**Kick-off: stabilised zoom camera for small survey drones**

Our drone customers inspect masts, roofs and lines. They want close views without flying close, so we need a three-axis camera gimbal with a built-in 10x zoom camera, hung under a multirotor.

**Volume and cost.** 400 a year. Works cost at most 900 dollars each; all tooling together at most 8,000 dollars.

**Aircraft side**
- Four M3 standoffs, 30 mm long, on a 70 by 44 mm rectangle under the belly. Whatever sits above the mounting face must fit within their length.
- Nothing may reach more than 150 mm below the belly, in any attitude.
- The moving head must stay inside a 125 mm circle about the yaw axis.
- Mass at most 500 g.
- The aircraft's harness ends in a nine-way JST GH plug (supply and serial) and an eight-way JST GH plug (control and network video).
- Flight battery, 3S to 6S, 11 to 25 V. Average draw about 5 W at 12 V.

**Motion**
- Yaw ±150°, roll ±45°, pitch from 45° up to 120° down.
- 120°/s on every axis.
- At full zoom in a hover, the picture must hold within ±0.02°.

**Handling**
- People grab the camera, and landings are rough: 50 N on the camera housing in any direction, without damage.
- People also turn the head by hand until it stops: 2 N·m on each axis, without damage.

**Environment.** Dry weather, with the dust that rotors raise at take-off. Rain is outside this project.

Layout, materials, processes and suppliers are open. Please come back with a layout, the sums behind it, and a plain list of what is met and what still has to be tested.

---

At 49 mm focal length a 1/3 inch sensor, about 4.8 mm wide, sees 5.6°. Over roughly 2,560 pixels, ±0.02° is nine pixels either way. Gear backlash would show, so I rule out geared servos and drive each axis directly with an outer-rotor brushless motor. Direct drive has no holding torque to spare, so everything must balance. That decides the layout.

**Balancing the head**

The chain is yaw, one arm rising behind the camera, roll, a U-shaped yoke, pitch, and a ball-shaped pod of 36.5 mm radius. I measure heights from the box lid, with the unit standing on its head on the bench. The pod's centre is at 84 mm. The yaw drum ends at 41.9 mm, which leaves 5.6 mm under the ball.

The obvious place for the pod is on the yaw axis. But arm and roll motor then hang out behind. Moving the head back 14.5 mm takes the roll motor with it, and for yoke and pod alone, about 0.28 kg, each g of sideways acceleration costs 0.28 × 9.81 × 14.5 = 40 mN·m. That is the motor's whole rating. So the pod stands 14.5 mm ahead. I estimate the remaining offset at 0.9 mm, or about 3 mN·m per g.

Yaw and roll share one motor of 28 mm stator diameter: 0.11 N·m/A × 0.5 A = 55 mN·m peak, 40 rated. To reach 120°/s in 0.1 s takes 21 rad/s². With 0.38 kg at 40 mm radius that is 13 mN·m for yaw, and roll turns less. Pitch has a 23 mm stator, 32 mN·m peak and 25 rated. The pod needs about 3 mN·m to accelerate and 1 for its leftover imbalance. A brass trim weight in the idler cap sets the pod's balance.

**A 50 N hand on the pod**

The yaw bearings are 10 mm apart, and the outer one is 53.5 mm from the pod's centre. The inner bearing sees 50 × 53.5/10 = 268 N and the outer one 318 N. Roll is kinder, at 283 N. A push on the far side of the ball, with the joints on their stops, raises these to 500 and 465 N. Flanged 8 × 16 × 5 bearings should carry about 600 N static, to be confirmed with the supplier. Their 8 mm shaft also leaves a bore for cables.

For pitch I consider a one-sided mount, which saves a yoke leg. Its two 4 × 9 × 4 bearings are only 5 mm apart, 25.5 mm from the pod's centre, so the nearer one would take 50 × 30.5/5 = 305 N. That is too much for so small a bearing. A second leg with a 10 × 15 × 4 idler bearing removes the overhang. The idler floats on its pivot, so the motor side alone takes sideways loads. The weak place is the yoke leg's 3 mm lap at its screw holes: 50 N × 22.4 mm over 9.2 × 3²/6 mm³ gives about 80 MPa, or 90 with the countersinks taken off. 6061-T6 yields at 276.

The arm is 17.2 mm wide and 6.5 deep, with an 11 × 5 mm cable channel in its back. A sideways hand twists this open section: 50 N × 63 mm × 3.1 mm over a torsion constant of 119 mm⁴ is about 80 MPa in shear, half of what the alloy takes. From the far side of the ball the lever is 99 mm, and the shear about 130 MPa of 159. It butts on the yaw housing with two M2.5 screws halfway up a 9.8 mm high face.

**Hanging it without hanging it on rubber**

If the dampers were in tension, a torn one would drop the camera. So I put the carrier plate and electronics box above the airframe plate, between the standoffs, and let the yaw drum hang through an opening. Four hollow silicone balls between the plates are then squeezed by the weight, and the carrier's ears still overlap the airframe plate if a ball tears. The arm overhangs the drum, so a closed ring could not go on last. The airframe plate is a horseshoe, slid in from behind.

**Wires through turning joints**

±150° does not need a slip ring, and the cost target speaks against three of them. Slack loops do the job. With all motor drivers in the box, the yaw shaft would have to carry nine motor phases plus encoder lines. A driver at each joint cuts that to 9 V, a two-line serial bus and the video. The bus runs from board to board. Its plugs are 5.4 mm wide and pass the shafts' lined 5.8 mm bores. At every joint a grommet, grip or clip holds the cables on both sides of the loop.

Hollow shafts leave no room for a magnet on the axis, so yaw and roll read a ring magnet from beside it. Pitch has a solid shaft with a disc magnet on its end. The gyro board sits on the camera's cradle, where it feels what the lens feels. Three motors at 0.5 A and the camera at 0.3 A make 1.8 A at 9 V, from a converter rated 60 V, above the 42 V of the surge suppressor.

**Making 400 a year**

Die casting would suit the shells and drums, but at several thousand dollars a die, two parts would use up the tooling money. I mill and turn them from 6061-T6 and anodise them black. That asks for inside corners of mostly 1.6 mm radius, for a 3 mm cutter, and for bearing posts and rotor seats that can be cut in one clamping. The plates and the bent pieces are laser cut. Only the damper needs a mould. Yaw and roll share motor, bearings, shaft, nut and driver board, which halves those part numbers.

Assembly starts at the box: carrier, yaw cup and main board, then the yaw housing with its inner bearing. A ground spacer is gauged on the shaft before the outer bearing follows, and sets the preload. The head is built separately and pushed into the roll drum, and ring nut and driver go on from behind. For service, the arm cover gives access to the roll driver, the bus plug and a video coupler, so the head can come off as a unit once the threadlocked nut is undone.

**Against the brief**

- Above the mounting face: met, 25.6 mm of 30.
- Below the belly: met, 130 mm of 150 at full roll, where the pitch hub is lowest.
- Swing circle: met, 111 mm of 125, set by the rear edge of the arm cover.
- Mass: to be weighed. I aimed at 420 g, but the pieces as drawn add up to about 476, only 24 under the limit.
- M3 pattern and GH plugs: met, with 3.2 mm holes on 70 by 44 mm and sockets of nine and eight ways.
- Travel: met. Hard stops lie 4° beyond in yaw, 0.3° in roll and nearly 5° in pitch.
- 120°/s: met on torque by the sums above. The motor constants are estimates for their size, to be measured.
- ±0.02°: to be tested. The cradle's first resonance should be near 600 Hz.
- 11 to 25 V: met by the converter's rating. 5 W average: I estimate 0.45 A at 12 V, which is 5.4 W. To be worked out load by load, then tested.
- 50 N: met in arm and yoke by the sums above, save for the pitch leg's screws (see the next point). Bearing ratings are to be confirmed. The arm's screwed root, the dampers and the pod's thin rim round the window are to be tested.
- 2 N·m at the stops: yaw holds, with about 65 MPa on its lug. Roll holds too, with about 85 MPa on the skirt that meets its lug, and sets the arm's length: with an arm 1 mm shorter the pitch cover would stand 0.3 mm from the yaw drum at the stop, and above about 1.5 N·m the frame would spring and they would touch. At 2 N·m the frame takes up 0.3 × 2/1.5 = 0.4 mm, and the arm as it is leaves 1.1 mm. The pitch lug's round end sees about 320 MPa of contact pressure and may mark. To be tested. The two M1.6 screws in the pitch leg's lap would take 2,000/8 = 250 N each, about 200 MPa in shear. They must be worked out together with the lips beside them, or made larger, before release.
- Dust: shielded bearings and 0.5 mm running gaps, but no seals. To be tested.
- Cost: not costed. Quotes have yet to show 900 dollars each and 8,000 for tooling. Shared joints, no slip rings and a single mould serve it.

Also open: the encoder fields have little to spare, at an estimated 20 mT at the lowest against 15 needed in yaw and roll, and 50 against 40 in pitch, and must be measured. The slack loops pass 0.65 mm over the ring magnets and need a wear test. One trade-off I accept: the trim weight cannot be adjusted.

design.py (build123d, millimetres) builds the pieces and their assembly, and ends with product, the parts list, where each made piece names the folder of its shop programs. Its other words: bodies: what moves as one, the first standing still; joins: how the copies of a body hold; joints: a tree, each at 0 in the pose drawn; cables: drawn only; order: each copy with the way it comes from, and how far; show: about six seconds of the product at work; yearly: how many are made in a year; spec: the ratings, loads, sizes and flows of such a product; drives: what moves each axis; tools: tool points with their payload. Part 1 of 3:

FILE: design.py
"""Three-axis zoom camera gimbal, standing on the lid of its interface box. The lens looks along +y."""

import math
from dataclasses import dataclass

from build123d import *


@dataclass(frozen=True)
class Thread:
    d: float
    pitch: float
    core: float
    clear: float


@dataclass(frozen=True)
class Motor:
    """An outer-rotor joint. Heights run along its axis from the floor of the rotor cup."""
    stator_d: float
    stack: float
    tooth_w: float
    post_d: float
    rotor_d: float
    shaft_d: float
    bore_d: float
    bearing_d: float
    bearing_w: float
    flange_d: float
    flange_t: float
    race_d: float
    bearing_top: float
    web: float
    nut_d: float
    nut_h: float


# Fasteners and fits
M16 = Thread(1.6, 0.35, 1.25, 1.8)
M2 = Thread(2, 0.4, 1.6, 2.2)
M25 = Thread(2.5, 0.45, 2.05, 2.7)
FINE_PITCH = 0.5
SINK_D = 3.1  # seats a DIN 965 M1.6 head
TAP_DEPTH = 3.6
PRESS = 0.03
ROTOR_PRESS = 0.05
BOND = 0.04
SLIP = 0.06
BEARING_BOND = 0.02  # for retaining compound
BEARING_SLIP = 0.01
EDGE = 0.3
GAP = 0.5
BOSS_R = 2.2
CORNER_R = 1.6  # inside corners are left by a 3 mm cutter

# Axes
AXIS_Z = 84  # at the roll stop this keeps the pitch cover 1.1 clear of the yaw drum
POD_Y = 14.5  # the pod stands ahead of the yaw axis, and so balances the arm and the roll motor
YAW_Z = 17.5  # floor of the yaw rotor cup
ROLL_BACK = 43.5  # floor of the roll rotor cup behind the pod centre
PITCH_OUT = 23  # floor of the pitch rotor cup beside the pod centre
POD_TILT = -6
YAW_RANGE, ROLL_RANGE, PITCH_RANGE = 150, 45, (-45, 120)
STOP_BEYOND = 4  # degrees from each end of the yaw and pitch ranges to the hard stop
ROLL_BEYOND = 0.3  # the roll stop comes before the pitch hub can reach the yaw drum

# Motors; yaw and roll share one size, with bearings 10 apart and a bore that passes the bus plug
LARGE = Motor(stator_d=28, stack=6, tooth_w=2.2, post_d=18, rotor_d=32, shaft_d=8, bore_d=6.2, bearing_d=16, bearing_w=5,
              flange_d=18, flange_t=1.1, race_d=10.6, bearing_top=15.5, web=1.8, nut_d=10, nut_h=2.5)
SMALL = Motor(stator_d=23, stack=5, tooth_w=1.8, post_d=11, rotor_d=27, shaft_d=4, bore_d=0, bearing_d=9, bearing_w=4,
              flange_d=10.3, flange_t=1, race_d=5.6, bearing_top=9.5, web=2.3, nut_d=7, nut_h=1.8)
SLOTS, POLES, AIR_GAP, MAGNET_T = 12, 14, 0.25, 0.8
STACK_Z, END_TURN, ROTOR_Z, POST_FLAT = 1.8, 1.1, 1.3, 0.25
SHIM_T, WASHER_T = 0.5, 0.2
SEAT_STEP, HEAD_STEP, HEAD_T = 0.5, 3, 0.7
SHOULDER = 2
NUT_FLANGE_D, NUT_FLANGE_T, NUT_SLOT_W, NUT_SLOT_H = 13, 0.5, 1.5, 0.5
RING_MAGNET_D, RING_MAGNET_T = 14, 3
DISC_MAGNET_D, DISC_MAGNET_T = 3, 1.5  # the pitch nut comes off over it
CUP_RIM, FLOOR_T = 8, 1.5
DRUM_D, ROOM_D, ROLL_ROOM_D, RECESS_D = 38, 34, 34.6, 36
DRUM_FOOT = CUP_RIM + GAP
FLOOR_Z = LARGE.bearing_top - LARGE.flange_t  # the outer bearing's flange lies on a drum's floor
RECESS_Z = FLOOR_Z - FLOOR_T
LEAD_AT, LEAD_D, GROMMET_D, GROMMET_BORE_D, GROMMET_LIP = (-6.7, -11.6), 5, 6, 4, 0.4  # the bore passes the motor's plug
SLEEVE_T = 0.2

# Interface box
BOX_W, BOX_WALL, BOX_SCREWS = 54.5, 1, 52.5
SEAM_Z, BOX_TOP = 4.5, 13.3
BOX_BOSS_D, FOOT_D = 4.2, 5.2
RIB_Z, RIB_H, RIB_PITCH, RIB_GAP, RIB_GAPS = 0.3, 0.8, 2.8, 1.5, 16
LID_FLOOR, LIP_T, LIP_L = 2, 0.8, 36
FOOT_BORE_D, FOOT_BORE_H = 3.4, 2
PORT_TOP, GH_SILL, SERVICE_SILL = 6.9, 2.4, 4  # the windows pass JST GH and SUR plugs
GH9_X, GH8_X, SERVICE_X = -11.8, 12.4, 0.6
PORTS = [(GH9_X, 15.5, GH_SILL), (GH8_X, 14.3, GH_SILL), (SERVICE_X, 7, SERVICE_SILL)]
PORT_R = 1

# Damping mount
DAMPER_X, DAMPER_Y, EAR_R, NECK_D = 67, 70, 5.8, 8
CARRIER_T, CARRIER_W, ARCH_W, ARCH_Y, WAIST_R = 1.2, 54.5, 49, 25, 6
CARRIER_TOP = BOX_TOP + CARRIER_T
FRAME_Z, FRAME_T, FRAME_HOLE_D, FRAME_HOLE_Y, MOUTH_W = 25.6, 1.5, 59, 1, 46.5
MOUNT_X, MOUNT_Y, MOUNT_D = 70, 44, 3.2  # M3 standoffs of the aircraft
BALL_D, BALL_WALL, DAMPER_FOOT_D, DAMPER_FOOT_T = 13.8, 2.3, 13.2, 2.7
DAMPER_CAP_D, DAMPER_CAP_T, DAMPER_CONE_H = 12.8, 1.3, 2.5
STEM_D, STEM_BORE_D, STEM_TOP, BEAD_D, BEAD_H = 4.9, 3, 42.4, 5.7, 1.5
THROAT_D = 6.2

# Yaw drum
DRUM_TOP = 41.9 - YAW_Z
COVER_T, COVER_D = 1, 35.5
CAP_TOP = DRUM_TOP - 0.4  # sunk, so that the pitch hub passes over it at the roll stop
CAP_SCREW_R, RIM_BREAK = 14.4, 0.6
PILOT_D, PILOT_HOLE_D, PILOT_H, CUP_SCREW_R = 13.8, 14, 1.1, 11
YAW_LUG_D, YAW_LUG_H, YAW_LUG_SPAN, YAW_LUG_R = 35.2, 2.5, 26, 0.4  # the stop lug on the cup's rim
YAW_TOOTH_D, YAW_TOOTH_R = 31, 0.8  # the tooth in the housing that it meets, flank to flank
YAW_TOOTH_SPAN = 360 - 2 * (YAW_RANGE + STOP_BEYOND) - YAW_LUG_SPAN
ROOT_Y, STUB_Z, STUB_TOP = 21, 31, YAW_Z + DRUM_TOP - RIM_BREAK
ROOT_SCREW_X, ROOT_SCREW_Z = 11.4, 36.3  # halfway up the root's face
ROOT_BUSH_Z, ROOT_BUSH_D, ROOT_BUSH_BORE_D, ROOT_BUSH_L, ROOT_BUSH_OUT = 36.1, 7, 6, 5, 1  # it is the arm's pilot too
BUMP_W, BUMP_Y, BUMP_R = 10.6, 19.4, 0.8

# Arm, in the roll motor's frame
ARM_W, ARM_BACK, ARM_SLOPE, KNEE_R, NECK_R = 17.2, 22.5, 30, 11, 8
ARM_T, ARM_ROOT_Z, ARM_LIP_T, ARM_LIP_L = 6.5, 31.5, 1.5, 1.6
ARM_FRONT = ARM_BACK - ARM_T
CHANNEL_W, THROAT_W, THROAT_L = 11, 5, 18.5
CHANNEL_Z = ARM_FRONT + FLOOR_T
ARM_SCREW_X, ARM_SCREW_UP = 11, 15.8
ROOT_GRIP, ROOT_BORE_D = 1.8, 4.7
ROLL_SCREW_R, ROLL_SCREW_ANGLE = 15.8, 29
ROLL_SCREW_ANGLES = [ROLL_SCREW_ANGLE, 180 - ROLL_SCREW_ANGLE, 180 + ROLL_SCREW_ANGLE, -ROLL_SCREW_ANGLE]
STRIP_W, STRIP_END = 16.4, 1.2
SKIRT_H, SKIRT_R = 3, 0.8  # its ends stop the roll lugs, flank to flank
ROOT = (ARM_ROOT_Z - AXIS_Z, ROOT_Y + POD_Y - ROLL_BACK)
RISE = math.tan(math.radians(ARM_SLOPE))
KNEE_Y = ROOT[0] + (ARM_BACK - ROOT[1]) * RISE

# Yoke, in the roll motor's frame
YOKE_W, YOKE_H, YOKE_R = 77, 12.8, 17.5
YOKE_BACK, YOKE_T, YOKE_CUP_D, YOKE_BLEND = 0.5, 5.5, 35, 3.2
YOKE_FRONT = YOKE_BACK - YOKE_T
LUG_TIP, LUG_W, LUG_L, LUG_LEAN, LUG_R = (17.3, -18.2), 2.9, 10, 31, 0.5
DUCT_W, DUCT_H, WEB_BOSS_D, WEB_RECESS = 7, 2.5, 15, 1.5
LINER_T, LINER_W, TONGUE_W, LINER_PAD, LINER_SCREWS = 0.3, 9, 3.6, (27, 20), (21, 14)
LEG_CHAMFER, LEG_WELL_D, LEG_WELL_H = 0.5, 3.8, 1.4

# Hubs, in the pitch motor's frame
HUB_D, HUB_RIM, IDLER_D, IDLER_RIM, HUB_FACE = 36, 17.3, 25, 14.5, 8.7
HUB_WALL, HUB_SCREW_INSET = 1.3, 2.4
HUB_SCREW_ANGLES, IDLER_SCREW_ANGLES = [90, 210, 330], [0, 180]
HUB_SCREW_R, IDLER_SCREW_R = HUB_D / 2 - HUB_SCREW_INSET, IDLER_D / 2 - HUB_SCREW_INSET
HUB_BUMP_W, HUB_BUMP_H = 8, 1
TANG_W, TANG_L, TANG_LIP_H, TANG_LIP_L = 14.6, 7.5, 0.6, 4
LAP_L, LAP_SCREWS, TANG_SLOT_W, TANG_SLOT_IN = 6.2, 8, 4.2, 6.8
LAP_X = YOKE_W / 2 - YOKE_T + DUCT_H
LIP_PLAY = 0.05
IDLER_FLOAT = 0.3  # each way: the idler hub finds its place in its bearing before its screws are tightened
PIVOT_D, PIVOT_BORE_D, PIVOT_L = 10, 7, 4.8
IDLER_BEARING_D, IDLER_RACE_D, IDLER_BEARING_W = 15, 11.6, 4  # bearing 6700
PITCH_LEAD_AT = (5.8, 8)
PITCH_LUG_R, PITCH_LUG_ANGLE, PITCH_LUG_SPAN, PITCH_LUG_W, PITCH_LUG_H = 16, 20, 10, 2.6, 2.1  # the stop lug
PITCH_TRACK_W, PITCH_TRACK_H = 3, 2

# Pod
POD_R, POD_FLAT, POD_SEAM = 36.5, 31.2, 22.4
BAND_X, BAND_W, BAND_H = 13, 1, 0.5
SEAM_W, SEAM_R, LINE_X, LINE_W, LINE_H = 0.6, 28.1, 27.9, 0.4, 0.4
SHELL_SCREWS, SHELL_BORE_D = (36.5, 53.2), 3.4
SIDE_SCREW_R, SIDE_SCREWS, SIDE_BORE_D = 23.8, 6, 3.3
POD_WALL, CAVITY_W, CAVITY_R, CAVITY_CORNER, CAVITY_FILLET, SHELL_BOSS_R = 1.1, 38.2, 34.3, 5, 4, 2.8
REGISTER_D, REGISTER_H, SHELL_SEAT, FLANGE_TAP = 70.5, 1, 3, 4.5
SPIGOT_D, SPIGOT_H, SIDE_OPENING_D, SIDE_SEAT = 52.2, 0.8, 43.2, 24.1
CAP_INSIDE = POD_SEAM - SPIGOT_H
CAP_PILOT_D, CAP_PILOT_X = 9, PITCH_OUT - SMALL.web  # it centres the cradle
IDLER_ROOM_D, IDLER_WALL_X, IDLER_LIP_D = 42, 26.5, 13.8
RELIEFS = [(17.6, 6, 6.7, 136, 2), (21.9, 6, 3.6, 32, SIDE_SCREWS)]  # radius, width, depth, span and count
NOSE_Y, NOSE_D, BEZEL_D, BEZEL_T, BEZEL_L = 32.8, 28, 31.6, 1.4, 2.2
WINDOW_D, WINDOW_T, WINDOW_SEAT, WINDOW_PLAY, APERTURE_D = 26, 1, 0.8, 0.3, 23
TRIM_T, TRIM_CHORD, TRIM_TURN, TRIM_SCREW_R, TRIM_SCREW_SPAN = 5, 7, -15, 11.4, 60

# Camera and its cradle, in the pod's frame
LENS_W, LENS_REAR, LENS_SHOULDER, LENS_FRONT, LENS_FOOT, LENS_SCREWS, LENS_TAP = 24, -18.6, 15.4, 30, 13, (16, 16), 4.6
STEPPER_Y, STEPPER_Z = LENS_REAR + 10, LENS_W / 2 + 2.5
SENSOR_W, SENSOR_T, SENSOR_SCREWS = 23, 1, 18
CRADLE_T, CRADLE_R, CRADLE_LEFT, CRADLE_NECK, CRADLE_DECK = 2, 2, -18.5, 22, (28, 32)
CHEEK_R, CHEEK_TOP, CHEEK_SCREWS, CHEEK_HOLE_D = 20, 6.6, 33, CAP_PILOT_D + 0.1
STANDOFF_L, STANDOFF_STUD, STANDOFF_TAP, STANDOFF_HOLE_D, STANDOFF_SEAT = IDLER_WALL_X + CRADLE_LEFT, 3, 4.5, 2, 28.3
VIDEO_W, VIDEO_T, VIDEO_SCREWS, SPACER_D, SPACER_L = 30, 1.2, (23, 25), 3.2, 3
CHIP_W, CHIP_H = 10, 1.2
VIDEO_Z = -LENS_FOOT - CRADLE_T - SPACER_L

# Boards; a socket or clip is (x, y, turn), and its mouth looks along -y before the turn
BOARD_T, BOARD_BOSS_D = 0.8, 3.6
MAIN_W, MAIN_T, MAIN_Z, MAIN_CORNER, MAIN_HOLE_D, MAIN_SCREWS = 51.9, 1.2, 8, 4.5, 7, (40, 32)
GH_FRONT, GH_DEPTH, GH_H, GH_PITCH, SERVICE_FRONT = 2.45, 4.05, 4.25, 1.25, 2.25
PORT_FACE = -26.05
MAIN_SOCKETS = {"J1": (-GH9_X, PORT_FACE + GH_FRONT, 0), "J2": (-GH8_X, PORT_FACE + GH_FRONT, 0),
                "J3": (-SERVICE_X, PORT_FACE + SERVICE_FRONT, 0), "J4": (0, 13, 0), "J5": (0, -12.5, 180)}
DRIVER_D, DRIVER_HOLE_D, DRIVER_Z, NOTCH_W = 32.4, 14.8, LARGE.bearing_top + GAP, 5.4
DRIVER_SCREWS = [(6.2, -10.2), (-6.2, 10.2)]
DRIVER_SOCKETS = {"J1": (1, 11.7, 270), "J2": (0.6, -11.7, 270), "J3": (-6.7, -7.1, 0), "H1": (-8.1, 5.1, 328)}
PITCH_BOARD_D, PITCH_BOARD_Z, PITCH_BOARD_SCREW_R, PITCH_BOARD_ANGLES = 31.6, 13.4, 12.9, [20, 160]
PITCH_SOCKETS = {"J1": (4, -6, 0), "J2": (-4, -6, 0), "J3": (2.4, 8.6, 90)}
BUS_NOTCH_W, BUS_NOTCH_Y, LEAD_NOTCH_W, LEAD_NOTCH_X = 9, -11, 4, 8.4
IMU_SIZE, IMU_Z, IMU_SPACER_L = (17, 26), -2.5, 1.5
IMU_SCREWS = [(5, -7.5), (-4, 6.4)]
IMU_SOCKETS = {"J1": (4, 8.4, 270), "J2": (-4.4, -7.5, 270), "H1": (-5.6, 10.6, 270)}
ACH_SIZE, SUR_DEPTH, SUR_H, SUR_PITCH, SUR_PLUG = (6.6, 4.3, 1.4), 2.7, 1.75, 0.8, 0.8
COUPLER_SIZE, COUPLER_Y = (6.6, 9, 2), -25.5
TRUNK_D, BRANCH_D = 1.2, 1  # twisted pairs of 28 and 32 AWG
VIDEO_CABLE_D, LEAD_WIRE_D, FLEX_T = 1, 0.4, 0.3
BUNDLE_D, CLIP_L, CLIP_T, CLIP_H = 2.4, 2, 0.2, 2  # clips and grips close on three or four cables
GRIP_L, GRIP_H, GRIP_Z = 1.6, 3.4, LAP_X - PITCH_OUT - 1.7

YAW = Pos(0, 0, YAW_Z)
YAW_BOARD = YAW * Rot(0, 0, ROLL_SCREW_ANGLE)
ROLL = Pos(0, POD_Y - ROLL_BACK, AXIS_Z) * Rot(90, 0, 0)
PITCH = Pos(PITCH_OUT, POD_Y, AXIS_Z) * Rot(0, 90, 0)
IDLER = Pos(-PITCH_OUT, POD_Y, AXIS_Z) * Rot(0, -90, 0)
POD = Pos(0, POD_Y, AXIS_Z) * Rot(POD_TILT, 0, 0)
FRONT, REAR = POD * Rot(-90, 0, 0), POD * Rot(90, 0, 0)
RIGHT, LEFT = POD * Rot(0, 90, 0), POD * Rot(0, -90, 0)
FLIP = Rot(0, 180, 0)
SLOPE = Pos(0, *ROOT) * Rot(90 - ARM_SLOPE, 0, 0)
MAIN_BOARD = Pos(0, 0, MAIN_Z) * FLIP
DRIVERS = [frame * Pos(0, 0, DRIVER_Z) for frame in (YAW_BOARD, ROLL)]
PITCH_BOARD = PITCH * Pos(0, 0, PITCH_BOARD_Z)
IMU_BOARD = LEFT * Pos(IMU_Z, 0, IMU_SPACER_L - CRADLE_LEFT)
VIDEO_BOARD = POD * Pos(0, 0, VIDEO_Z) * FLIP
COUPLER = ROLL * Pos(0, COUPLER_Y, CHANNEL_Z)
ROOT_FACE = Pos(0, -ROOT_Y, -YAW_Z) * Rot(90, 0, 0)  # in the yaw housing
UP = (Align.CENTER, Align.CENTER, Align.MIN)
DOWN = (Align.CENTER, Align.CENTER, Align.MAX)


def polar(radius, angles):
    return [(radius * math.cos(math.radians(a)), radius * math.sin(math.radians(a))) for a in angles]


def corners(width, depth):
    return [(i * width / 2, j * depth / 2) for i, j in ((-1, -1), (1, -1), (1, 1), (-1, 1))]


def pair(width, y=0):
    return [(-width / 2, y), (width / 2, y)]


def at(points, z):
    return [Pos(x, y, z) for x, y in points]


def on_ball(x, radius=POD_R):
    """Radius of a ball's circle at x from its centre."""
    return math.sqrt(radius ** 2 - x ** 2)


CUP_SCREWS = polar(CUP_SCREW_R, range(45, 360, 90))
SIDE_HOLES = polar(SIDE_SCREW_R, range(30, 360, 360 // SIDE_SCREWS))
YAW_BOARD_SCREWS = [tuple(Vector(*p).rotate(Axis.Z, ROLL_SCREW_ANGLE))[:2] for p in DRIVER_SCREWS]
YAW_LEAD_AT = tuple(Vector(*LEAD_AT).rotate(Axis.Z, ROLL_SCREW_ANGLE))[:2]
PITCH_BOARD_SCREWS = polar(PITCH_BOARD_SCREW_R, PITCH_BOARD_ANGLES)
PITCH_LUG = (PITCH_LUG_ANGLE - PITCH_LUG_SPAN / 2, PITCH_LUG_SPAN)
PITCH_TRACK = (PITCH_LUG[0] - PITCH_RANGE[1] - STOP_BEYOND, PITCH_LUG_SPAN + PITCH_RANGE[1] - PITCH_RANGE[0] + 2 * STOP_BEYOND)
ROOT_SCREWS = pair(ROOT_SCREW_X, ROOT_SCREW_Z - AXIS_Z)
CHEEK_HOLES = polar(CHEEK_SCREWS / 2, [90, 270])
LEFT_CHEEK_THREADS = [Pos(CRADLE_LEFT, y, z) * Rot(0, -90, 0) for z, y in [*CHEEK_HOLES, *((IMU_Z + x, y) for x, y in IMU_SCREWS)]]
TRIM_HOLES = polar(TRIM_SCREW_R, [TRIM_TURN - TRIM_SCREW_SPAN / 2, TRIM_TURN + TRIM_SCREW_SPAN / 2])
ROLL_LUGS = {side: Pos(side * LUG_TIP[0], LUG_TIP[1]) * Rot(0, 0, side * LUG_LEAN) for side in (1, -1)}
LEGS = [(side, hub_d / 2 + TANG_L - ROLL_BACK) for side, hub_d in ((1, HUB_D), (-1, IDLER_D))]
PITCH_LAP_HOLES, IDLER_LAP_HOLES = ([Pos(side * YOKE_W / 2, y, step - LAP_L / 2) * Rot(0, side * 90, 0) for y, _ in pair(LAP_SCREWS)]
                                    for side, step in LEGS)


# Features

def level(z):
    return Plane.XY.offset(z)


def half_section(*points):
    with BuildSketch(Plane.XZ) as sketch:
        Polygon(*points, align=None)
    return sketch.sketch


def rim(piece, d, z):
    """The circular edges of that diameter at that height."""
    circles = piece.edges().filter_by(GeomType.CIRCLE)
    return [e for e in circles if abs(2 * e.radius - d) < 0.005 and abs(e.arc_center.Z - z) < 0.005]


def on_circle(sketch, radius):
    """The corners of a sketch that lie at that radius from its origin."""
    found = []
    for vertex in sketch.vertices():
        point = Vector(vertex)
        ways = [e % end for e in sketch.edges() for end in (0, 1) if (e @ end - point).length < 0.001]
        if abs(point.length - radius) < 0.001 and ways[0].cross(ways[-1]).length > 0.01:
            found.append(vertex)
    return found


def disc(d, z0, z1, mode=Mode.ADD):
    with Locations((0, 0, z0)):
        Cylinder(d / 2, z1 - z0, align=UP, mode=mode)


def drilled(places, d, depth):
    with Locations(*places):
        Cylinder(d / 2, depth, align=DOWN, mode=Mode.SUBTRACT)


def tapped(places, thread=M16, depth=TAP_DEPTH):
    drilled(places, thread.core, depth + 2 * thread.pitch)
    drilled(places, thread.d, depth)


def countersunk(places, depth):
    drilled(places, M16.clear, depth)
    with Locations(*places):
        Cone(M16.clear / 2, SINK_D / 2, (SINK_D - M16.clear) / 2, align=DOWN, mode=Mode.SUBTRACT)


def notched_disc(d, z, notches, width=2 * BOSS_R, blend=CORNER_R):
    """A round room or board with a notch at each (radius, angle) of a screw boss."""
    with BuildSketch(level(z)) as sketch:
        Circle(d / 2)
        for radius, angle in notches:
            with Locations(Rot(0, 0, angle) * Pos(radius + width, 0)):
                SlotCenterToCenter(2 * width, width, mode=Mode.SUBTRACT)
        offset(amount=-blend)
        offset(amount=blend)
    return sketch.sketch


def arc_slot(z, radius, start, span, width):
    with BuildSketch(level(z)) as sketch:
        with BuildLine(mode=Mode.PRIVATE):
            middle = CenterArc((0, 0), radius, start, span)
        SlotArc(middle, width)
    return sketch.sketch


def wedge(middle, span):
    """What lies within that angle of the axis, out past a drum's rim."""
    with BuildSketch() as sketch:
        Polygon((0, 0), *polar(DRUM_D, [middle - span / 2, middle + span / 2]), align=None)
    return sketch.sketch


def bearing_post(piece, motor, floor_z):
    """The post under a housing's floor: stator outside, clocked by a flat, and a flanged bearing in each end."""
    tip, shoulder, seat = SHIM_T + motor.flange_t, STACK_Z + motor.stack, motor.bearing_top - motor.flange_t
    bore = motor.bearing_d + BEARING_BOND
    disc(motor.post_d + SHOULDER, shoulder, floor_z)
    disc(motor.post_d - BOND, tip, shoulder)
    disc(bore, tip, seat, Mode.SUBTRACT)
    if seat < floor_z + FLOOR_T - EDGE:
        disc(motor.post_d, seat, floor_z + FLOOR_T, Mode.SUBTRACT)
    mouths = rim(piece, bore, tip) + rim(piece, bore, seat)
    chamfer(mouths + rim(piece, motor.post_d - BOND, tip), EDGE)
    with Locations((0, (motor.post_d - BOND) / 2 - POST_FLAT, tip)):
        Box(motor.post_d, POST_FLAT, shoulder - tip, align=(Align.CENTER, Align.MIN, Align.MIN), mode=Mode.SUBTRACT)


def rotor_seat(piece, motor, floor_z, rim_z):
    """The cup for a magnet ring, and the hole that its shaft is pressed into."""
    disc(motor.rotor_d, floor_z + ROTOR_Z, rim_z, Mode.SUBTRACT)
    disc(motor.rotor_d - SHOULDER, floor_z, rim_z, Mode.SUBTRACT)
    disc(motor.shaft_d + SEAT_STEP, floor_z - motor.web, floor_z, Mode.SUBTRACT)
    chamfer(rim(piece, motor.rotor_d, rim_z) + rim(piece, motor.shaft_d + SEAT_STEP, floor_z - motor.web), EDGE)


def port_windows():
    with BuildSketch(Plane.XZ.offset(BOX_W / 2)) as sketch:
        for x, width, sill in PORTS:
            with Locations((x, (sill + PORT_TOP) / 2)):
                RectangleRounded(width, PORT_TOP - sill, PORT_R)
    return sketch.sketch


def box_room(z, boss_d, inset=0):
    """The inside of the box, between its corner bosses; inset on all sides but that of the sockets."""
    width = BOX_W - 2 * BOX_WALL
    with BuildSketch(level(z)) as sketch:
        with Locations((0, -inset / 2)):
            Rectangle(width - 2 * inset, width - inset)
        with Locations(*corners(BOX_SCREWS, BOX_SCREWS)):
            Circle(boss_d / 2, mode=Mode.SUBTRACT)
        fillet(sketch.vertices(), CORNER_R)
    return sketch.sketch


# Box and damping mount

def make_box_lid():
    with BuildPart() as lid:
        with BuildSketch(level(RIB_Z)):
            Rectangle(BOX_W, BOX_W)
        extrude(amount=SEAM_Z - RIB_Z)
        with Locations(*corners(BOX_SCREWS, BOX_SCREWS)):
            Cylinder(FOOT_D / 2, SEAM_Z, align=UP)
        with BuildSketch(level(RIB_Z)):
            with GridLocations(RIB_PITCH, 0, RIB_GAPS, 1):
                Rectangle(RIB_GAP, BOX_W)
        extrude(amount=RIB_H, mode=Mode.SUBTRACT)
        extrude(box_room(LID_FLOOR, FOOT_D, LIP_T + SLIP), amount=SEAM_Z, mode=Mode.SUBTRACT)
        with BuildSketch(level(SEAM_Z)):
            with PolarLocations(BOX_W / 2 - BOX_WALL - SLIP - LIP_T / 2, 3, 0, 270):
                Rectangle(LIP_T, LIP_L)
        extrude(amount=LIP_T)
        extrude(port_windows(), amount=-BOX_WALL, mode=Mode.SUBTRACT)
        drilled(at(corners(BOX_SCREWS, BOX_SCREWS), SEAM_Z), M16.clear, SEAM_Z)
        drilled(at(corners(BOX_SCREWS, BOX_SCREWS), FOOT_BORE_H), FOOT_BORE_D, FOOT_BORE_H)
    return lid.part


def make_box_body():
    height, ceiling = BOX_TOP - SEAM_Z, BOX_TOP - BOX_WALL
    bosses = corners(BOX_SCREWS, BOX_SCREWS)
    with BuildPart() as box:
        with BuildSketch(level(SEAM_Z)):
            Rectangle(BOX_W, BOX_W)
            with Locations(*bosses):
                Circle(BOX_BOSS_D / 2)
        extrude(amount=height)
        extrude(box_room(SEAM_Z, BOX_BOSS_D), amount=ceiling - SEAM_Z, mode=Mode.SUBTRACT)
        with Locations(*at(corners(*MAIN_SCREWS), MAIN_Z)):
            Cylinder(BOARD_BOSS_D / 2, ceiling - MAIN_Z, align=UP)
        disc(PILOT_HOLE_D, ceiling, BOX_TOP, Mode.SUBTRACT)
        drilled(at(CUP_SCREWS, BOX_TOP), M2.clear, BOX_WALL)
        extrude(port_windows(), amount=-BOX_WALL, mode=Mode.SUBTRACT)
        drilled(at(bosses + corners(*MAIN_SCREWS), BOX_TOP), M16.core, height)
        tapped(at(bosses, BOX_TOP))
        tapped([place * FLIP for place in at(bosses, SEAM_Z) + at(corners(*MAIN_SCREWS), MAIN_Z)])
    return box.part


def make_carrier_plate():
    x, y, waist = DAMPER_X / 2, DAMPER_Y / 2, CARRIER_W / 2
    with BuildPart() as plate:
        with BuildSketch() as outline:
            with BuildLine():
                TangentArc((0, ARCH_Y), (ARCH_W / 2, y + EAR_R), tangent=(1, 0))
                Line((ARCH_W / 2, y + EAR_R), (x, y + EAR_R))
                ThreePointArc((x, y + EAR_R), (x + EAR_R, y), (x, y - EAR_R))
                FilletPolyline((x, y - EAR_R), (waist, y - EAR_R), (waist, 0), radius=WAIST_R)
                mirror(about=Plane.XZ)
                mirror(about=Plane.YZ)
            make_face()
            fillet([v for v in outline.vertices() if math.isclose(abs(v.X), ARCH_W / 2, abs_tol=0.01)], CORNER_R)
        extrude(amount=CARRIER_T, dir=(0, 0, 1))
        disc(PILOT_HOLE_D, 0, CARRIER_T, Mode.SUBTRACT)
        drilled(at(corners(DAMPER_X, DAMPER_Y), CARRIER_T), NECK_D, CARRIER_T)
        drilled(at(corners(BOX_SCREWS, BOX_SCREWS), CARRIER_T), M16.clear, CARRIER_T)
        drilled(at(CUP_SCREWS, CARRIER_T), M2.clear, CARRIER_T)
    return plate.part


def make_airframe_plate():
    with BuildPart() as plate:
        with BuildSketch():
            RectangleRounded(DAMPER_X + 2 * EAR_R, DAMPER_Y + 2 * EAR_R, EAR_R)
            with Locations((0, FRAME_HOLE_Y)):
                Circle(FRAME_HOLE_D / 2, mode=Mode.SUBTRACT)
                Rectangle(MOUTH_W, DAMPER_Y, align=(Align.CENTER, Align.MIN), mode=Mode.SUBTRACT)
        extrude(amount=FRAME_T)
        drilled(at(corners(DAMPER_X, DAMPER_Y), FRAME_T), NECK_D, FRAME_T)
        drilled(at(corners(MOUNT_X, MOUNT_Y), FRAME_T), MOUNT_D, FRAME_T)
    return plate.part


def damper_section(hollow):
    """Half of the damper's outside, or of the room in it; z = 0 is the ball's centre."""
    half = (FRAME_Z - CARRIER_TOP) / 2
    under, over, top = -half - CARRIER_T, half + FRAME_T, STEM_TOP - CARRIER_TOP - half
    foot, neck, stem = under - DAMPER_FOOT_T, NECK_D / 2, STEM_D / 2
    with BuildSketch(Plane.XZ) as sketch:
        with BuildLine():
            if hollow:
                room, throat, bore = BALL_D / 2 - BALL_WALL, THROAT_D / 2, STEM_BORE_D / 2
                low, high = (throat, -on_ball(throat, room)), (bore, on_ball(bore, room))
                ThreePointArc(low, (room, 0), high)
                Polyline(high, (bore, top), (0, top), (0, foot), (throat, foot), low)
            else:
                ThreePointArc((neck, -half), (BALL_D / 2, 0), (neck, half))
                Polyline((neck, half), (neck, over), (DAMPER_CAP_D / 2, over), (DAMPER_CAP_D / 2, over + DAMPER_CAP_T),
                         (stem, over + DAMPER_CAP_T + DAMPER_CONE_H), (stem, top - BEAD_H),
                         (BEAD_D / 2, top - BEAD_H + EDGE), (stem, top), (0, top), (0, foot),
                         (DAMPER_FOOT_D / 2 - GAP, foot), (DAMPER_FOOT_D / 2, foot + GAP), (DAMPER_FOOT_D / 2, under),
                         (neck, under), (neck, -half))
        make_face()
    return sketch.sketch


def make_damper():
    with BuildPart() as damper:
        revolve(damper_section(hollow=False), Axis.Z)
        revolve(damper_section(hollow=True), Axis.Z, mode=Mode.SUBTRACT)
    return damper.part


# Yaw drum and arm

HEAD_BORE_D = LARGE.shaft_d + HEAD_STEP + GAP


def make_yaw_cup():
    base = CARRIER_TOP - YAW_Z
    with BuildPart() as cup:
        disc(DRUM_D, base, CUP_RIM)
        disc(PILOT_D, base - PILOT_H, base)
        chamfer(rim(cup, DRUM_D, base) + rim(cup, DRUM_D, CUP_RIM) + rim(cup, PILOT_D, base - PILOT_H), EDGE)
        disc(HEAD_BORE_D, base - PILOT_H, -LARGE.web, Mode.SUBTRACT)
        rotor_seat(cup, LARGE, 0, CUP_RIM)
        with BuildSketch(level(CUP_RIM)) as lug:
            Circle(YAW_LUG_D / 2)
            Circle(LARGE.rotor_d / 2 + EDGE, mode=Mode.SUBTRACT)
            add(wedge(270, YAW_LUG_SPAN), mode=Mode.INTERSECT)
            fillet(on_circle(lug, YAW_LUG_D / 2), YAW_LUG_R)
        extrude(amount=YAW_LUG_H, dir=(0, 0, 1))
        drilled(at(CUP_SCREWS, 0), M2.d, -base)
    return cup.part


def yaw_recess():
    """The room for the stator's coils and the cup's lug, with the stop tooth in it."""
    with BuildSketch(level(DRUM_FOOT)) as sketch:
        Circle(RECESS_D / 2)
        add(wedge(90, YAW_TOOTH_SPAN), mode=Mode.SUBTRACT)
        Circle(YAW_TOOTH_D / 2)
        fillet(on_circle(sketch, RECESS_D / 2), YAW_TOOTH_R)
    return sketch.sketch


def drum_floor(piece, board_screws, lead_at):
    """What the yaw and the roll drum have in common: bearing post, the driver's bosses and the hole for the leads."""
    with Locations(*at(board_screws, FLOOR_Z)):
        Cylinder(BOARD_BOSS_D / 2, DRIVER_Z - FLOOR_Z, align=UP)
    bearing_post(piece, LARGE, RECESS_Z)
    drilled(at(board_screws, DRIVER_Z), M16.d, DRIVER_Z - RECESS_Z)
    drilled(at([lead_at], FLOOR_Z), LEAD_D, FLOOR_T)


def make_yaw_housing():
    ledge = CAP_TOP - COVER_T
    with BuildPart() as housing:
        disc(DRUM_D, DRUM_FOOT, DRUM_TOP)
        chamfer(rim(housing, DRUM_D, DRUM_TOP), RIM_BREAK)
        with BuildSketch(level(STUB_Z - YAW_Z)) as stub:
            Circle(DRUM_D / 2)
            Rectangle(ARM_W, ROOT_Y, align=(Align.CENTER, Align.MAX))
            fillet(on_circle(stub, DRUM_D / 2), 2 * CORNER_R)
        extrude(amount=STUB_TOP - STUB_Z)
        with BuildSketch(level(DRUM_FOOT)):
            RectangleRounded(BUMP_W, BUMP_Y, BUMP_R, align=(Align.CENTER, Align.MAX))
        extrude(amount=STUB_Z - YAW_Z - DRUM_FOOT)
        extrude(notched_disc(ROOM_D, FLOOR_Z, [(CAP_SCREW_R, 0), (CAP_SCREW_R, 180)]), amount=DRUM_TOP, mode=Mode.SUBTRACT)
        disc(COVER_D + 2 * EDGE, ledge, DRUM_TOP, Mode.SUBTRACT)
        extrude(yaw_recess(), amount=RECESS_Z - DRUM_FOOT, dir=(0, 0, 1), mode=Mode.SUBTRACT)
        drum_floor(housing, YAW_BOARD_SCREWS, YAW_LEAD_AT)
        tapped(at(pair(2 * CAP_SCREW_R), ledge))
        drilled([ROOT_FACE * place for place in at(pair(ROOT_SCREW_X, ROOT_SCREW_Z), 0)], M25.d, 6)
        drilled([ROOT_FACE * Pos(0, ROOT_BUSH_Z)], ROOT_BUSH_D + BOND, 6)
    return housing.part


def round_cover(d, screws, edge=0):
    with BuildPart() as cover:
        disc(d, 0, COVER_T)
        if edge:
            chamfer(rim(cover, d, COVER_T), edge)
        countersunk(at(screws, COVER_T), COVER_T)
    return cover.part


def make_yaw_cap():
    return round_cover(COVER_D, pair(2 * CAP_SCREW_R))


def nearest(sketch, point):
    return sketch.vertices().sort_by_distance((*point, 0))[0]


def arm_outline(z):
    """The arm seen from behind: the roll housing, blended into the arm's width."""
    with BuildSketch(level(z)) as sketch:
        Circle(DRUM_D / 2)
        Rectangle(ARM_W, AXIS_Z, align=(Align.CENTER, Align.MAX))
        fillet(on_circle(sketch, DRUM_D / 2), NECK_R)
    return sketch.sketch


def roll_skirt():
    """Each end lies flat on a lug's flank at the stop, and is rounded inside to clear the lug's root."""
    with BuildSketch(level(DRUM_FOOT)) as sketch:
        Circle(DRUM_D / 2)
        Circle(RECESS_D / 2, mode=Mode.SUBTRACT)
        Rectangle(2 * DRUM_D, DRUM_D, align=(Align.CENTER, Align.MAX), mode=Mode.SUBTRACT)
        with Locations(*[Rot(0, 0, side * (ROLL_RANGE + ROLL_BEYOND)) * lug for side, lug in ROLL_LUGS.items()]):
            Rectangle(LUG_W, LUG_L, align=(Align.CENTER, Align.MIN), mode=Mode.SUBTRACT)
        fillet(on_circle(sketch, RECESS_D / 2), SKIRT_R)
    return sketch.sketch


def make_arm():
    nose, lip = ROOT[1] - ARM_LIP_L, STUB_TOP - AXIS_Z
    lip_top = lip + ARM_LIP_T
    knee, hollow = (KNEE_Y, ARM_BACK), (KNEE_Y + ARM_T * RISE, ARM_FRONT)
    instep = (lip_top, ARM_FRONT - (hollow[0] - lip_top) / RISE)
    with BuildPart() as arm:
        extrude(arm_outline(nose), amount=ARM_BACK - nose)
        chamfer(arm.faces().sort_by(Axis.Z)[-1].edges(), RIM_BREAK)
        with BuildSketch(Plane.YZ) as side:
            Polygon((DRUM_D, ARM_BACK), knee, ROOT, (lip, ROOT[1]), (lip, nose), (lip_top, nose), instep, hollow,
                    (DRUM_D, ARM_FRONT), align=None)
            fillet(nearest(side, knee), KNEE_R)
            fillet([nearest(side, hollow), nearest(side, instep)], KNEE_R - ARM_T)
        extrude(amount=DRUM_D, both=True, mode=Mode.INTERSECT)
        disc(DRUM_D, DRUM_FOOT, ARM_FRONT)
        disc(RECESS_D, DRUM_FOOT, RECESS_Z, Mode.SUBTRACT)
        extrude(roll_skirt(), amount=SKIRT_H, dir=(0, 0, -1))
        extrude(notched_disc(ROLL_ROOM_D, FLOOR_Z, [(ROLL_SCREW_R, a) for a in ROLL_SCREW_ANGLES]), amount=ARM_BACK, mode=Mode.SUBTRACT)
        with BuildSketch(level(CHANNEL_Z)):
            Rectangle(CHANNEL_W, ARM_T - KNEE_Y, align=(Align.CENTER, Align.MAX))
        extrude(amount=ARM_T, mode=Mode.SUBTRACT)
        with BuildSketch(Plane(SLOPE).offset(FLOOR_T - ARM_T)):
            Rectangle(THROAT_W, 2 * THROAT_L)
            with Locations((0, THROAT_L)):
                RectangleRounded(CHANNEL_W, 18, BOSS_R, align=(Align.CENTER, Align.MIN))
        extrude(amount=ARM_T, mode=Mode.SUBTRACT)
        drum_floor(arm, DRIVER_SCREWS, LEAD_AT)
        tapped(at(polar(ROLL_SCREW_R, ROLL_SCREW_ANGLES), ARM_BACK))
        tapped([SLOPE * place for place in at(pair(ARM_SCREW_X, ARM_SCREW_UP), 0)])
        drilled([place * FLIP for place in at(ROOT_SCREWS, ROOT[1])], M25.clear, ROOT_GRIP)
        drilled([place * FLIP for place in at(ROOT_SCREWS, ROOT[1] + ROOT_GRIP)], ROOT_BORE_D, ARM_BACK)
        drilled([Pos(0, ROOT_BUSH_Z - AXIS_Z, ROOT[1]) * FLIP], ROOT_BUSH_D + SLIP, ROOT_BUSH_OUT + LIP_PLAY)
    return arm.part


ARM_COVER_HOLES = (at(polar(ROLL_SCREW_R, ROLL_SCREW_ANGLES), ARM_BACK + COVER_T)
                   + [SLOPE * place for place in at(pair(ARM_SCREW_X, ARM_SCREW_UP), COVER_T)])


def make_arm_cover():
    inner_end, outer_end = (tuple((SLOPE * Pos(0, STRIP_END, t)).position)[1:] for t in (0, COVER_T))
    inner_knee, outer_knee = (KNEE_Y, ARM_BACK), (KNEE_Y - COVER_T * RISE, ARM_BACK + COVER_T)
    with BuildPart() as cover:
        with BuildSketch(Plane.YZ) as side:
            Polygon((0, ARM_BACK), (0, ARM_BACK + COVER_T), outer_knee, outer_end, inner_end, inner_knee, align=None)
            fillet(nearest(side, outer_knee), KNEE_R + COVER_T)
            fillet(nearest(side, inner_knee), KNEE_R)
        extrude(amount=STRIP_W / 2, both=True)
        disc(COVER_D, ARM_BACK, ARM_BACK + COVER_T)
        countersunk(ARM_COVER_HOLES, COVER_T)
    return cover.part


# Yoke and hubs

def yoke_plan(inset):
    """All that lies inside the yoke's outer face, less an even inset."""
    with BuildSketch(Plane.XZ) as sketch:
        with Locations((0, YOKE_BACK - inset)):
            RectangleRounded(YOKE_W - 2 * inset, YOKE_W, YOKE_R - inset, align=(Align.CENTER, Align.MAX))
    return sketch.sketch


def leg_ends(reach, width=YOKE_W):
    """What lies further forward than the laps' shoulders, by reach."""
    with BuildSketch(Plane.XZ) as sketch:
        for side, step in LEGS:
            with Locations((side * width / 4, step - reach)):
                Rectangle(width / 2, YOKE_W, align=(Align.CENTER, Align.MAX))
    return sketch.sketch


def make_yoke():
    with BuildPart() as yoke:
        with BuildSketch(level(YOKE_BACK)) as rear:
            Circle(YOKE_CUP_D / 2)
            Rectangle(YOKE_W + 2, YOKE_H)
            fillet(on_circle(rear, YOKE_CUP_D / 2), YOKE_BLEND)
        extrude(amount=-ROLL_BACK)
        extrude(yoke_plan(0), amount=DRUM_D, both=True, mode=Mode.INTERSECT)
        extrude(yoke_plan(YOKE_T), amount=DRUM_D, both=True, mode=Mode.SUBTRACT)
        extrude(leg_ends(LAP_L), amount=YOKE_H, both=True, mode=Mode.SUBTRACT)
        extrude(leg_ends(0, 2 * LAP_X), amount=YOKE_H, both=True, mode=Mode.SUBTRACT)
        extrude(yoke_plan(YOKE_T - DUCT_H), amount=DUCT_W / 2, both=True, mode=Mode.SUBTRACT)
        with BuildSketch(level(YOKE_BACK)) as cup:
            Circle(YOKE_CUP_D / 2)
            with Locations(*ROLL_LUGS.values()):
                RectangleRounded(LUG_W, LUG_L, LUG_R, align=(Align.CENTER, Align.MIN))
            fillet(on_circle(cup, YOKE_CUP_D / 2), CORNER_R)
        extrude(amount=CUP_RIM - YOKE_BACK)
        disc(HEAD_BORE_D, YOKE_FRONT, -LARGE.web, Mode.SUBTRACT)
        rotor_seat(yoke, LARGE, 0, CUP_RIM)
        with BuildSketch():
            Circle((LARGE.rotor_d - SHOULDER) / 2)
            Circle(WEB_BOSS_D / 2, mode=Mode.SUBTRACT)
        extrude(amount=-WEB_RECESS, mode=Mode.SUBTRACT)
        drilled(at(corners(*LINER_SCREWS), 0), M16.d, -YOKE_FRONT)
        for _, step in LEGS:
            tip = yoke.faces().filter_by(Axis.Z).filter_by_position(Axis.Z, step - LAP_L - 0.01, step - LAP_L + 0.01)
            chamfer(tip.edges(), LEG_CHAMFER)
        countersunk(PITCH_LAP_HOLES, YOKE_T)
        drilled(IDLER_LAP_HOLES, M16.d + 2 * IDLER_FLOAT, YOKE_T)
        drilled(IDLER_LAP_HOLES, LEG_WELL_D, LEG_WELL_H)
    return yoke.part


def make_yoke_liner():
    with BuildPart() as liner:
        extrude(yoke_plan(YOKE_T), amount=LINER_W / 2, both=True)
        extrude(leg_ends(-GAP), amount=LINER_W, both=True, mode=Mode.SUBTRACT)
        extrude(yoke_plan(YOKE_T), amount=TONGUE_W / 2, both=True)
        extrude(leg_ends(TANG_L), amount=LINER_W, both=True, mode=Mode.SUBTRACT)
        extrude(yoke_plan(YOKE_T + LINER_T), amount=LINER_W, both=True, mode=Mode.SUBTRACT)
        with BuildSketch(level(YOKE_FRONT)):
            RectangleRounded(*LINER_PAD, 3)
        extrude(amount=-LINER_T)
        drilled(at(corners(*LINER_SCREWS), YOKE_FRONT), M16.clear, LINER_T)
    return liner.part


def hub_tang(d, play, end_play=0):
    """The tang that a yoke leg is screwed to, between two lips."""
    end, lap = -d / 2 - TANG_L, LAP_X - PITCH_OUT
    with BuildSketch(level(HUB_FACE)) as tang:
        Circle(d / 2)
        Rectangle(TANG_W, -end - end_play, align=(Align.CENTER, Align.MAX))
        fillet(on_circle(tang, d / 2), CORNER_R)
    extrude(tang.sketch, amount=lap - HUB_FACE)
    with BuildSketch(level(lap)) as lips:
        with Locations((0, end + end_play + TANG_LIP_L / 2)):
            Rectangle(TANG_W, TANG_LIP_L)
            Rectangle(YOKE_H + 2 * play, TANG_LIP_L, mode=Mode.SUBTRACT)
    extrude(lips.sketch, amount=TANG_LIP_H)
    with BuildSketch(level(HUB_FACE)) as cable_way:
        with Locations((0, end)):
            SlotOverall(2 * (TANG_L + TANG_SLOT_IN), TANG_SLOT_W, rotation=90)
    extrude(cable_way.sketch, amount=lap - HUB_FACE, mode=Mode.SUBTRACT)
    drilled(at(pair(LAP_SCREWS, end + LAP_L / 2), lap), M16.d, lap - HUB_FACE)

def make_pitch_hub():
    floor, room = HUB_FACE + FLOOR_T, HUB_D - 2 * HUB_WALL
    cover_bosses = [(HUB_SCREW_R, a) for a in HUB_SCREW_ANGLES]
    board_bosses = [(PITCH_BOARD_SCREW_R, a) for a in PITCH_BOARD_ANGLES]
    with BuildPart() as hub:
        with BuildSketch(level(HUB_FACE)):
            Circle(HUB_D / 2)
            RectangleRounded(HUB_BUMP_W, HUB_D / 2 + HUB_BUMP_H, BUMP_R, align=(Align.CENTER, Align.MAX))
        extrude(amount=HUB_RIM - HUB_FACE)
        hub_tang(HUB_D, LIP_PLAY)
        extrude(notched_disc(room, floor, cover_bosses + board_bosses), amount=HUB_RIM, mode=Mode.SUBTRACT)
        extrude(notched_disc(room, PITCH_BOARD_Z, cover_bosses), amount=HUB_RIM, mode=Mode.SUBTRACT)
        bearing_post(hub, SMALL, HUB_FACE)
        tapped(at(polar(HUB_SCREW_R, HUB_SCREW_ANGLES), HUB_RIM) + at(PITCH_BOARD_SCREWS, PITCH_BOARD_Z))
        drilled(at([PITCH_LEAD_AT], floor), LEAD_D, FLOOR_T)
        extrude(arc_slot(HUB_FACE, PITCH_LUG_R, *PITCH_LUG, PITCH_LUG_W), amount=PITCH_LUG_H, dir=(0, 0, -1))
    return hub.part


def make_idler_hub():
    floor, tip = HUB_FACE + FLOOR_T, HUB_FACE - PIVOT_L
    with BuildPart() as hub:
        disc(IDLER_D, HUB_FACE, IDLER_RIM)
        hub_tang(IDLER_D, IDLER_FLOAT, IDLER_FLOAT)
        extrude(notched_disc(IDLER_D - 2 * HUB_WALL, floor, [(IDLER_SCREW_R, a) for a in IDLER_SCREW_ANGLES]),
                amount=IDLER_RIM, mode=Mode.SUBTRACT)
        disc(PIVOT_D - BEARING_SLIP, tip, HUB_FACE)
        disc(PIVOT_BORE_D, tip, floor, Mode.SUBTRACT)
        chamfer(rim(hub, PIVOT_D - BEARING_SLIP, tip) + rim(hub, PIVOT_BORE_D, tip) + rim(hub, PIVOT_BORE_D, floor), EDGE)
        tapped(at(polar(IDLER_SCREW_R, IDLER_SCREW_ANGLES), IDLER_RIM))
    return hub.part


def make_pitch_cover():
    return round_cover(HUB_D, polar(HUB_SCREW_R, HUB_SCREW_ANGLES), RIM_BREAK)


def make_idler_cover():
    return round_cover(IDLER_D, polar(IDLER_SCREW_R, IDLER_SCREW_ANGLES), RIM_BREAK)


# Shafts and nuts

def shaft_end(motor):
    return motor.bearing_top + WASHER_T + motor.nut_h


def shaft(motor):
    """The nut clamps washer, inner rings, spacer, shim and the cup's web against the head."""
    base, end = -motor.web - HEAD_T, shaft_end(motor)
    seat, journal = motor.shaft_d + SEAT_STEP + PRESS, motor.shaft_d - BEARING_SLIP
    with BuildPart() as piece:
        revolve(half_section((0, base), ((motor.shaft_d + HEAD_STEP) / 2, base), ((motor.shaft_d + HEAD_STEP) / 2, -motor.web),
                             (seat / 2, -motor.web), (seat / 2, -EDGE), (journal / 2, 0), (journal / 2, end), (0, end)), Axis.Z)
        chamfer(rim(piece, journal, end), EDGE)
        if motor.bore_d:
            disc(motor.bore_d, base, end, Mode.SUBTRACT)
            chamfer(rim(piece, motor.bore_d, base) + rim(piece, motor.bore_d, end), EDGE)
    return piece.part


def make_hollow_shaft():
    return shaft(LARGE)


def make_pitch_shaft():
    return shaft(SMALL)


def slotted_nut(motor, flange_d=0):
    with BuildPart() as nut:
        disc(motor.nut_d - BOND, 0, motor.nut_h)
        if flange_d:
            disc(flange_d, 0, NUT_FLANGE_T)
        disc(motor.shaft_d, 0, motor.nut_h, Mode.SUBTRACT)
        with Locations((0, 0, motor.nut_h)):
            Box(motor.nut_d, NUT_SLOT_W, NUT_SLOT_H, align=DOWN, mode=Mode.SUBTRACT)
    return nut.part


def make_ring_nut():
    return slotted_nut(LARGE, NUT_FLANGE_D)


def make_pitch_nut():
    return slotted_nut(SMALL)


# Pod; each shell and cap has its pole along z

def cavity_outline():
    with BuildSketch(level(-2 * REGISTER_H)) as sketch:
        Circle(CAVITY_R)
        Rectangle(CAVITY_W, 2 * POD_R, mode=Mode.INTERSECT)
        with Locations(*corners(*SHELL_SCREWS)):
            Circle(SHELL_BOSS_R, mode=Mode.SUBTRACT)
        fillet(sketch.vertices(), CAVITY_CORNER)
    return sketch.sketch


def shell_cavity():
    """The room in a shell: a ball between two flanges, with a cutter's fillet all round."""
    with BuildPart() as cavity:
        extrude(cavity_outline(), amount=2 * POD_R)
        Sphere(POD_R - POD_WALL, rotation=(0, 90, 0), mode=Mode.INTERSECT)
        fillet(cavity.faces().filter_by(GeomType.SPHERE).edges(), CAVITY_FILLET)
    return cavity.part


def pod_shell():
    """What the front and the rear shell have in common."""
    add(shell_cavity(), mode=Mode.SUBTRACT)
    groove = on_ball(BAND_X) - BAND_H
    for side in (Rot(0, 90, 0), Rot(0, -90, 0)):
        axis = Axis.Z.located(side)
        revolve(side * half_section((0, BAND_X), (SIDE_OPENING_D / 2, BAND_X), (SIDE_OPENING_D / 2, CAP_INSIDE),
                                    (SPIGOT_D / 2, CAP_INSIDE), (SPIGOT_D / 2, POD_SEAM), (POD_R, POD_SEAM),
                                    (POD_R, POD_R + 1), (0, POD_R + 1)), axis, mode=Mode.SUBTRACT)
        revolve(side * half_section((groove, BAND_X - BAND_W / 2), (POD_R, BAND_X - BAND_W / 2),
                                    (POD_R, BAND_X + BAND_W / 2), (groove, BAND_X + BAND_W / 2)), axis, mode=Mode.SUBTRACT)
        drilled([side * Rot(0, 0, 90) * place for place in at(SIDE_HOLES, CAP_INSIDE)], M16.d, FLANGE_TAP)


def make_front_shell():
    with BuildPart() as shell:
        Sphere(POD_R, arc_size1=0, align=UP)
        disc(REGISTER_D - SLIP, -REGISTER_H, 0)
        chamfer(rim(shell, REGISTER_D - SLIP, -REGISTER_H), EDGE)
        pod_shell()
        disc(2 * POD_R, NOSE_Y, POD_R, Mode.SUBTRACT)
        disc(NOSE_D, 0, POD_R, Mode.SUBTRACT)
        tapped([place * FLIP for place in at(corners(*SHELL_SCREWS), -REGISTER_H)])
    return shell.part


def make_rear_shell():
    with BuildPart() as shell:
        Sphere(POD_R, arc_size1=0, align=UP)
        disc(REGISTER_D, 0, REGISTER_H, Mode.SUBTRACT)
        pod_shell()
        drilled(at(corners(*SHELL_SCREWS), POD_R), M16.clear, POD_R)
        drilled(at(corners(*SHELL_SCREWS), POD_R), SHELL_BORE_D, POD_R - SHELL_SEAT)
    return shell.part


def side_cap(piece):
    """The outside of a pod cap: a slice of the ball on a spigot, with the seam's groove and a fine line."""
    line = on_ball(LINE_X) - LINE_H
    Sphere(POD_R)
    disc(2 * POD_R, POD_SEAM + SEAM_W, POD_FLAT, Mode.INTERSECT)
    disc(2 * SEAM_R, POD_SEAM, POD_SEAM + SEAM_W)
    disc(SPIGOT_D - SLIP, CAP_INSIDE, POD_SEAM)
    chamfer(rim(piece, SPIGOT_D - SLIP, CAP_INSIDE), EDGE)
    revolve(half_section((line, LINE_X - LINE_W / 2), (POD_R, LINE_X - LINE_W / 2), (POD_R, LINE_X + LINE_W / 2),
                         (line, LINE_X + LINE_W / 2)), Axis.Z, mode=Mode.SUBTRACT)
    drilled(at(SIDE_HOLES, POD_FLAT), M16.clear, POD_FLAT)
    drilled(at(SIDE_HOLES, POD_FLAT), SIDE_BORE_D, POD_FLAT - SIDE_SEAT)


def make_motor_cap():
    with BuildPart() as cap:
        side_cap(cap)
        disc(CAP_PILOT_D, CAP_PILOT_X, CAP_INSIDE)
        chamfer(rim(cap, CAP_PILOT_D, CAP_PILOT_X), EDGE)
        rotor_seat(cap, SMALL, PITCH_OUT, POD_FLAT)
        extrude(arc_slot(POD_FLAT, PITCH_LUG_R, *PITCH_TRACK, PITCH_TRACK_W), amount=PITCH_TRACK_H, dir=(0, 0, -1),
                mode=Mode.SUBTRACT)
        for radius, width, depth, span, count in RELIEFS:
            for middle in range(0, 360, 360 // count):
                extrude(arc_slot(CAP_INSIDE, radius, middle - span / 2, span, width), amount=depth, dir=(0, 0, 1),
                        mode=Mode.SUBTRACT)
        tapped([place * FLIP for place in at(CHEEK_HOLES, CAP_INSIDE)])
    return cap.part


def make_idler_cap():
    with BuildPart() as cap:
        side_cap(cap)
        disc(IDLER_ROOM_D, CAP_INSIDE, IDLER_WALL_X, Mode.SUBTRACT)
        disc(IDLER_LIP_D, CAP_INSIDE, POD_FLAT, Mode.SUBTRACT)
        disc(IDLER_BEARING_D + BOND, POD_FLAT - IDLER_BEARING_W, POD_FLAT, Mode.SUBTRACT)
        chamfer(rim(cap, IDLER_BEARING_D + BOND, POD_FLAT), EDGE)
        drilled(at(CHEEK_HOLES, POD_FLAT), STANDOFF_HOLE_D, POD_FLAT - IDLER_WALL_X)
        drilled(at(CHEEK_HOLES, POD_FLAT), SIDE_BORE_D, POD_FLAT - STANDOFF_SEAT)
        drilled(at(TRIM_HOLES, POD_FLAT), M16.d, POD_FLAT - IDLER_WALL_X)
    return cap.part


BEZEL_STEPS = [(14.2, BEZEL_T), (13.6, 0.8), (13, 0.8), (12.4, 0.2), (12, 0.2), (APERTURE_D / 2, -0.3)]  # light baffle


def make_bezel():
    with BuildPart() as bezel:
        disc(BEZEL_D, 0, BEZEL_T)
        disc(NOSE_D - SLIP, -BEZEL_L, 0)
        chamfer(rim(bezel, BEZEL_D, BEZEL_T), RIM_BREAK)
        chamfer(rim(bezel, NOSE_D - SLIP, -BEZEL_L), EDGE)
        revolve(half_section((0, BEZEL_T), *BEZEL_STEPS, (APERTURE_D / 2, -BEZEL_L), (0, -BEZEL_L)), Axis.Z, mode=Mode.SUBTRACT)
        disc(WINDOW_D + WINDOW_PLAY, -BEZEL_L, -WINDOW_SEAT, Mode.SUBTRACT)
    return bezel.part


def make_trim_weight():
    with BuildPart() as weight:
        with BuildSketch() as segment:
            Circle(IDLER_ROOM_D / 2 - GAP)
            with Locations(Rot(0, 0, TRIM_TURN) * Pos(TRIM_CHORD, 0)):
                Rectangle(IDLER_ROOM_D, IDLER_ROOM_D, align=(Align.MIN, Align.CENTER), mode=Mode.INTERSECT)
            fillet(on_circle(segment, IDLER_ROOM_D / 2 - GAP), CORNER_R)
        extrude(amount=TRIM_T)
        drilled(at(TRIM_HOLES, TRIM_T), M16.clear, TRIM_T)
    return weight.part


def make_cradle():
    """A U that spans the pod: one cheek on the motor cap, the other on the idler cap's standoffs."""
    under = -LENS_FOOT - CRADLE_T
    with BuildPart() as cradle:
        with BuildSketch(Plane.XZ):
            for inset, mode in ((0, Mode.ADD), (CRADLE_T, Mode.SUBTRACT)):
                with Locations((CRADLE_LEFT + inset, under + inset)):
                    RectangleRounded(CAP_INSIDE - CRADLE_LEFT - 2 * inset, POD_R, CRADLE_R + CRADLE_T - inset,
                                     align=Align.MIN, mode=mode)
        extrude(amount=CRADLE_NECK / 2, both=True)
        with BuildSketch(level(under)):
            RectangleRounded(*CRADLE_DECK, 2)
        extrude(amount=CRADLE_T)
        for x in (CRADLE_LEFT, CAP_INSIDE - CRADLE_T):
            extrude(Plane.YZ.offset(x) * cheek_outline(), amount=CRADLE_T)
        split(bisect_by=level(CHEEK_TOP), keep=Keep.BOTTOM)
        cheek = Pos(CAP_INSIDE, 0, 0) * Rot(0, 90, 0)
        drilled([cheek], CHEEK_HOLE_D, CRADLE_T)
        drilled([cheek * place for place in at(CHEEK_HOLES, 0)], M16.clear, CRADLE_T)
        drilled(at(corners(*LENS_SCREWS), -LENS_FOOT), M16.clear, CRADLE_T)
        drilled(at(corners(*VIDEO_SCREWS), -LENS_FOOT), M16.d, CRADLE_T)
        drilled(LEFT_CHEEK_THREADS, M16.d, CRADLE_T)
    return cradle.part


def cheek_outline():
    """A cheek of the cradle, with a wing for each screw."""
    neck, root, wing = CRADLE_NECK / 2, -LENS_FOOT + CRADLE_R + 2, 3
    with BuildSketch() as sketch:
        Polygon((-neck, root), (neck, root), (CHEEK_R, -wing), (CHEEK_R, wing), (neck, CHEEK_TOP), (-neck, CHEEK_TOP),
                (-CHEEK_R, wing), (-CHEEK_R, -wing), align=None)
        fillet([v for v in sketch.vertices() if abs(v.X) > neck + 1], 2)
    return sketch.sketch


# Circuit boards

def make_main_board():
    with BuildPart() as board:
        with BuildSketch() as outline:
            Rectangle(MAIN_W, MAIN_W)
            chamfer(outline.vertices(), MAIN_CORNER)
            Circle(MAIN_HOLE_D / 2, mode=Mode.SUBTRACT)
        extrude(amount=MAIN_T)
        drilled(at(corners(*MAIN_SCREWS), MAIN_T), M16.clear, MAIN_T)
    return board.part


def make_ring_driver():
    with BuildPart() as board:
        extrude(notched_disc(DRIVER_D, 0, [(CAP_SCREW_R, a) for a in ROLL_SCREW_ANGLES], NOTCH_W, 1), amount=BOARD_T)
        with BuildSketch():
            Circle(DRIVER_HOLE_D / 2)
            with Locations((LEAD_AT[0], LEAD_AT[1] - 2.6)):
                SlotCenterToCenter(6, 3, rotation=90)
        extrude(amount=BOARD_T, mode=Mode.SUBTRACT)
        drilled(at(DRIVER_SCREWS, BOARD_T), M16.clear, BOARD_T)
    return board.part


def make_pitch_driver():
    with BuildPart() as board:
        extrude(notched_disc(PITCH_BOARD_D, 0, [(HUB_SCREW_R, a) for a in HUB_SCREW_ANGLES], NOTCH_W, 1), amount=BOARD_T)
        with BuildSketch():
            with Locations((0, BUS_NOTCH_Y)):
                RectangleRounded(BUS_NOTCH_W, PITCH_BOARD_D, 1, align=(Align.CENTER, Align.MAX))
            with Locations((LEAD_NOTCH_X, PITCH_SOCKETS["J3"][1])):
                RectangleRounded(PITCH_BOARD_D, LEAD_NOTCH_W, 1, align=(Align.MIN, Align.CENTER))
        extrude(amount=BOARD_T, mode=Mode.SUBTRACT)
        drilled(at(PITCH_BOARD_SCREWS, BOARD_T), M16.clear, BOARD_T)
    return board.part


def make_inertial_board():
    with BuildPart() as board:
        with BuildSketch():
            RectangleRounded(*IMU_SIZE, 2)
        extrude(amount=BOARD_T)
        drilled(at(IMU_SCREWS, BOARD_T), M16.clear, BOARD_T)
    return board.part


# Bought parts

def ring(outer_d, inner_d, height):
    with BuildPart() as piece:
        disc(outer_d, 0, height)
        if inner_d:
            disc(inner_d, 0, height, Mode.SUBTRACT)
    return piece.part


def sleeve(d, length):
    return ring(d - BOND, d - 2 * SLEEVE_T, length)


def shim(motor, thickness):
    return ring(motor.shaft_d + SHOULDER, motor.shaft_d + SLIP, thickness)
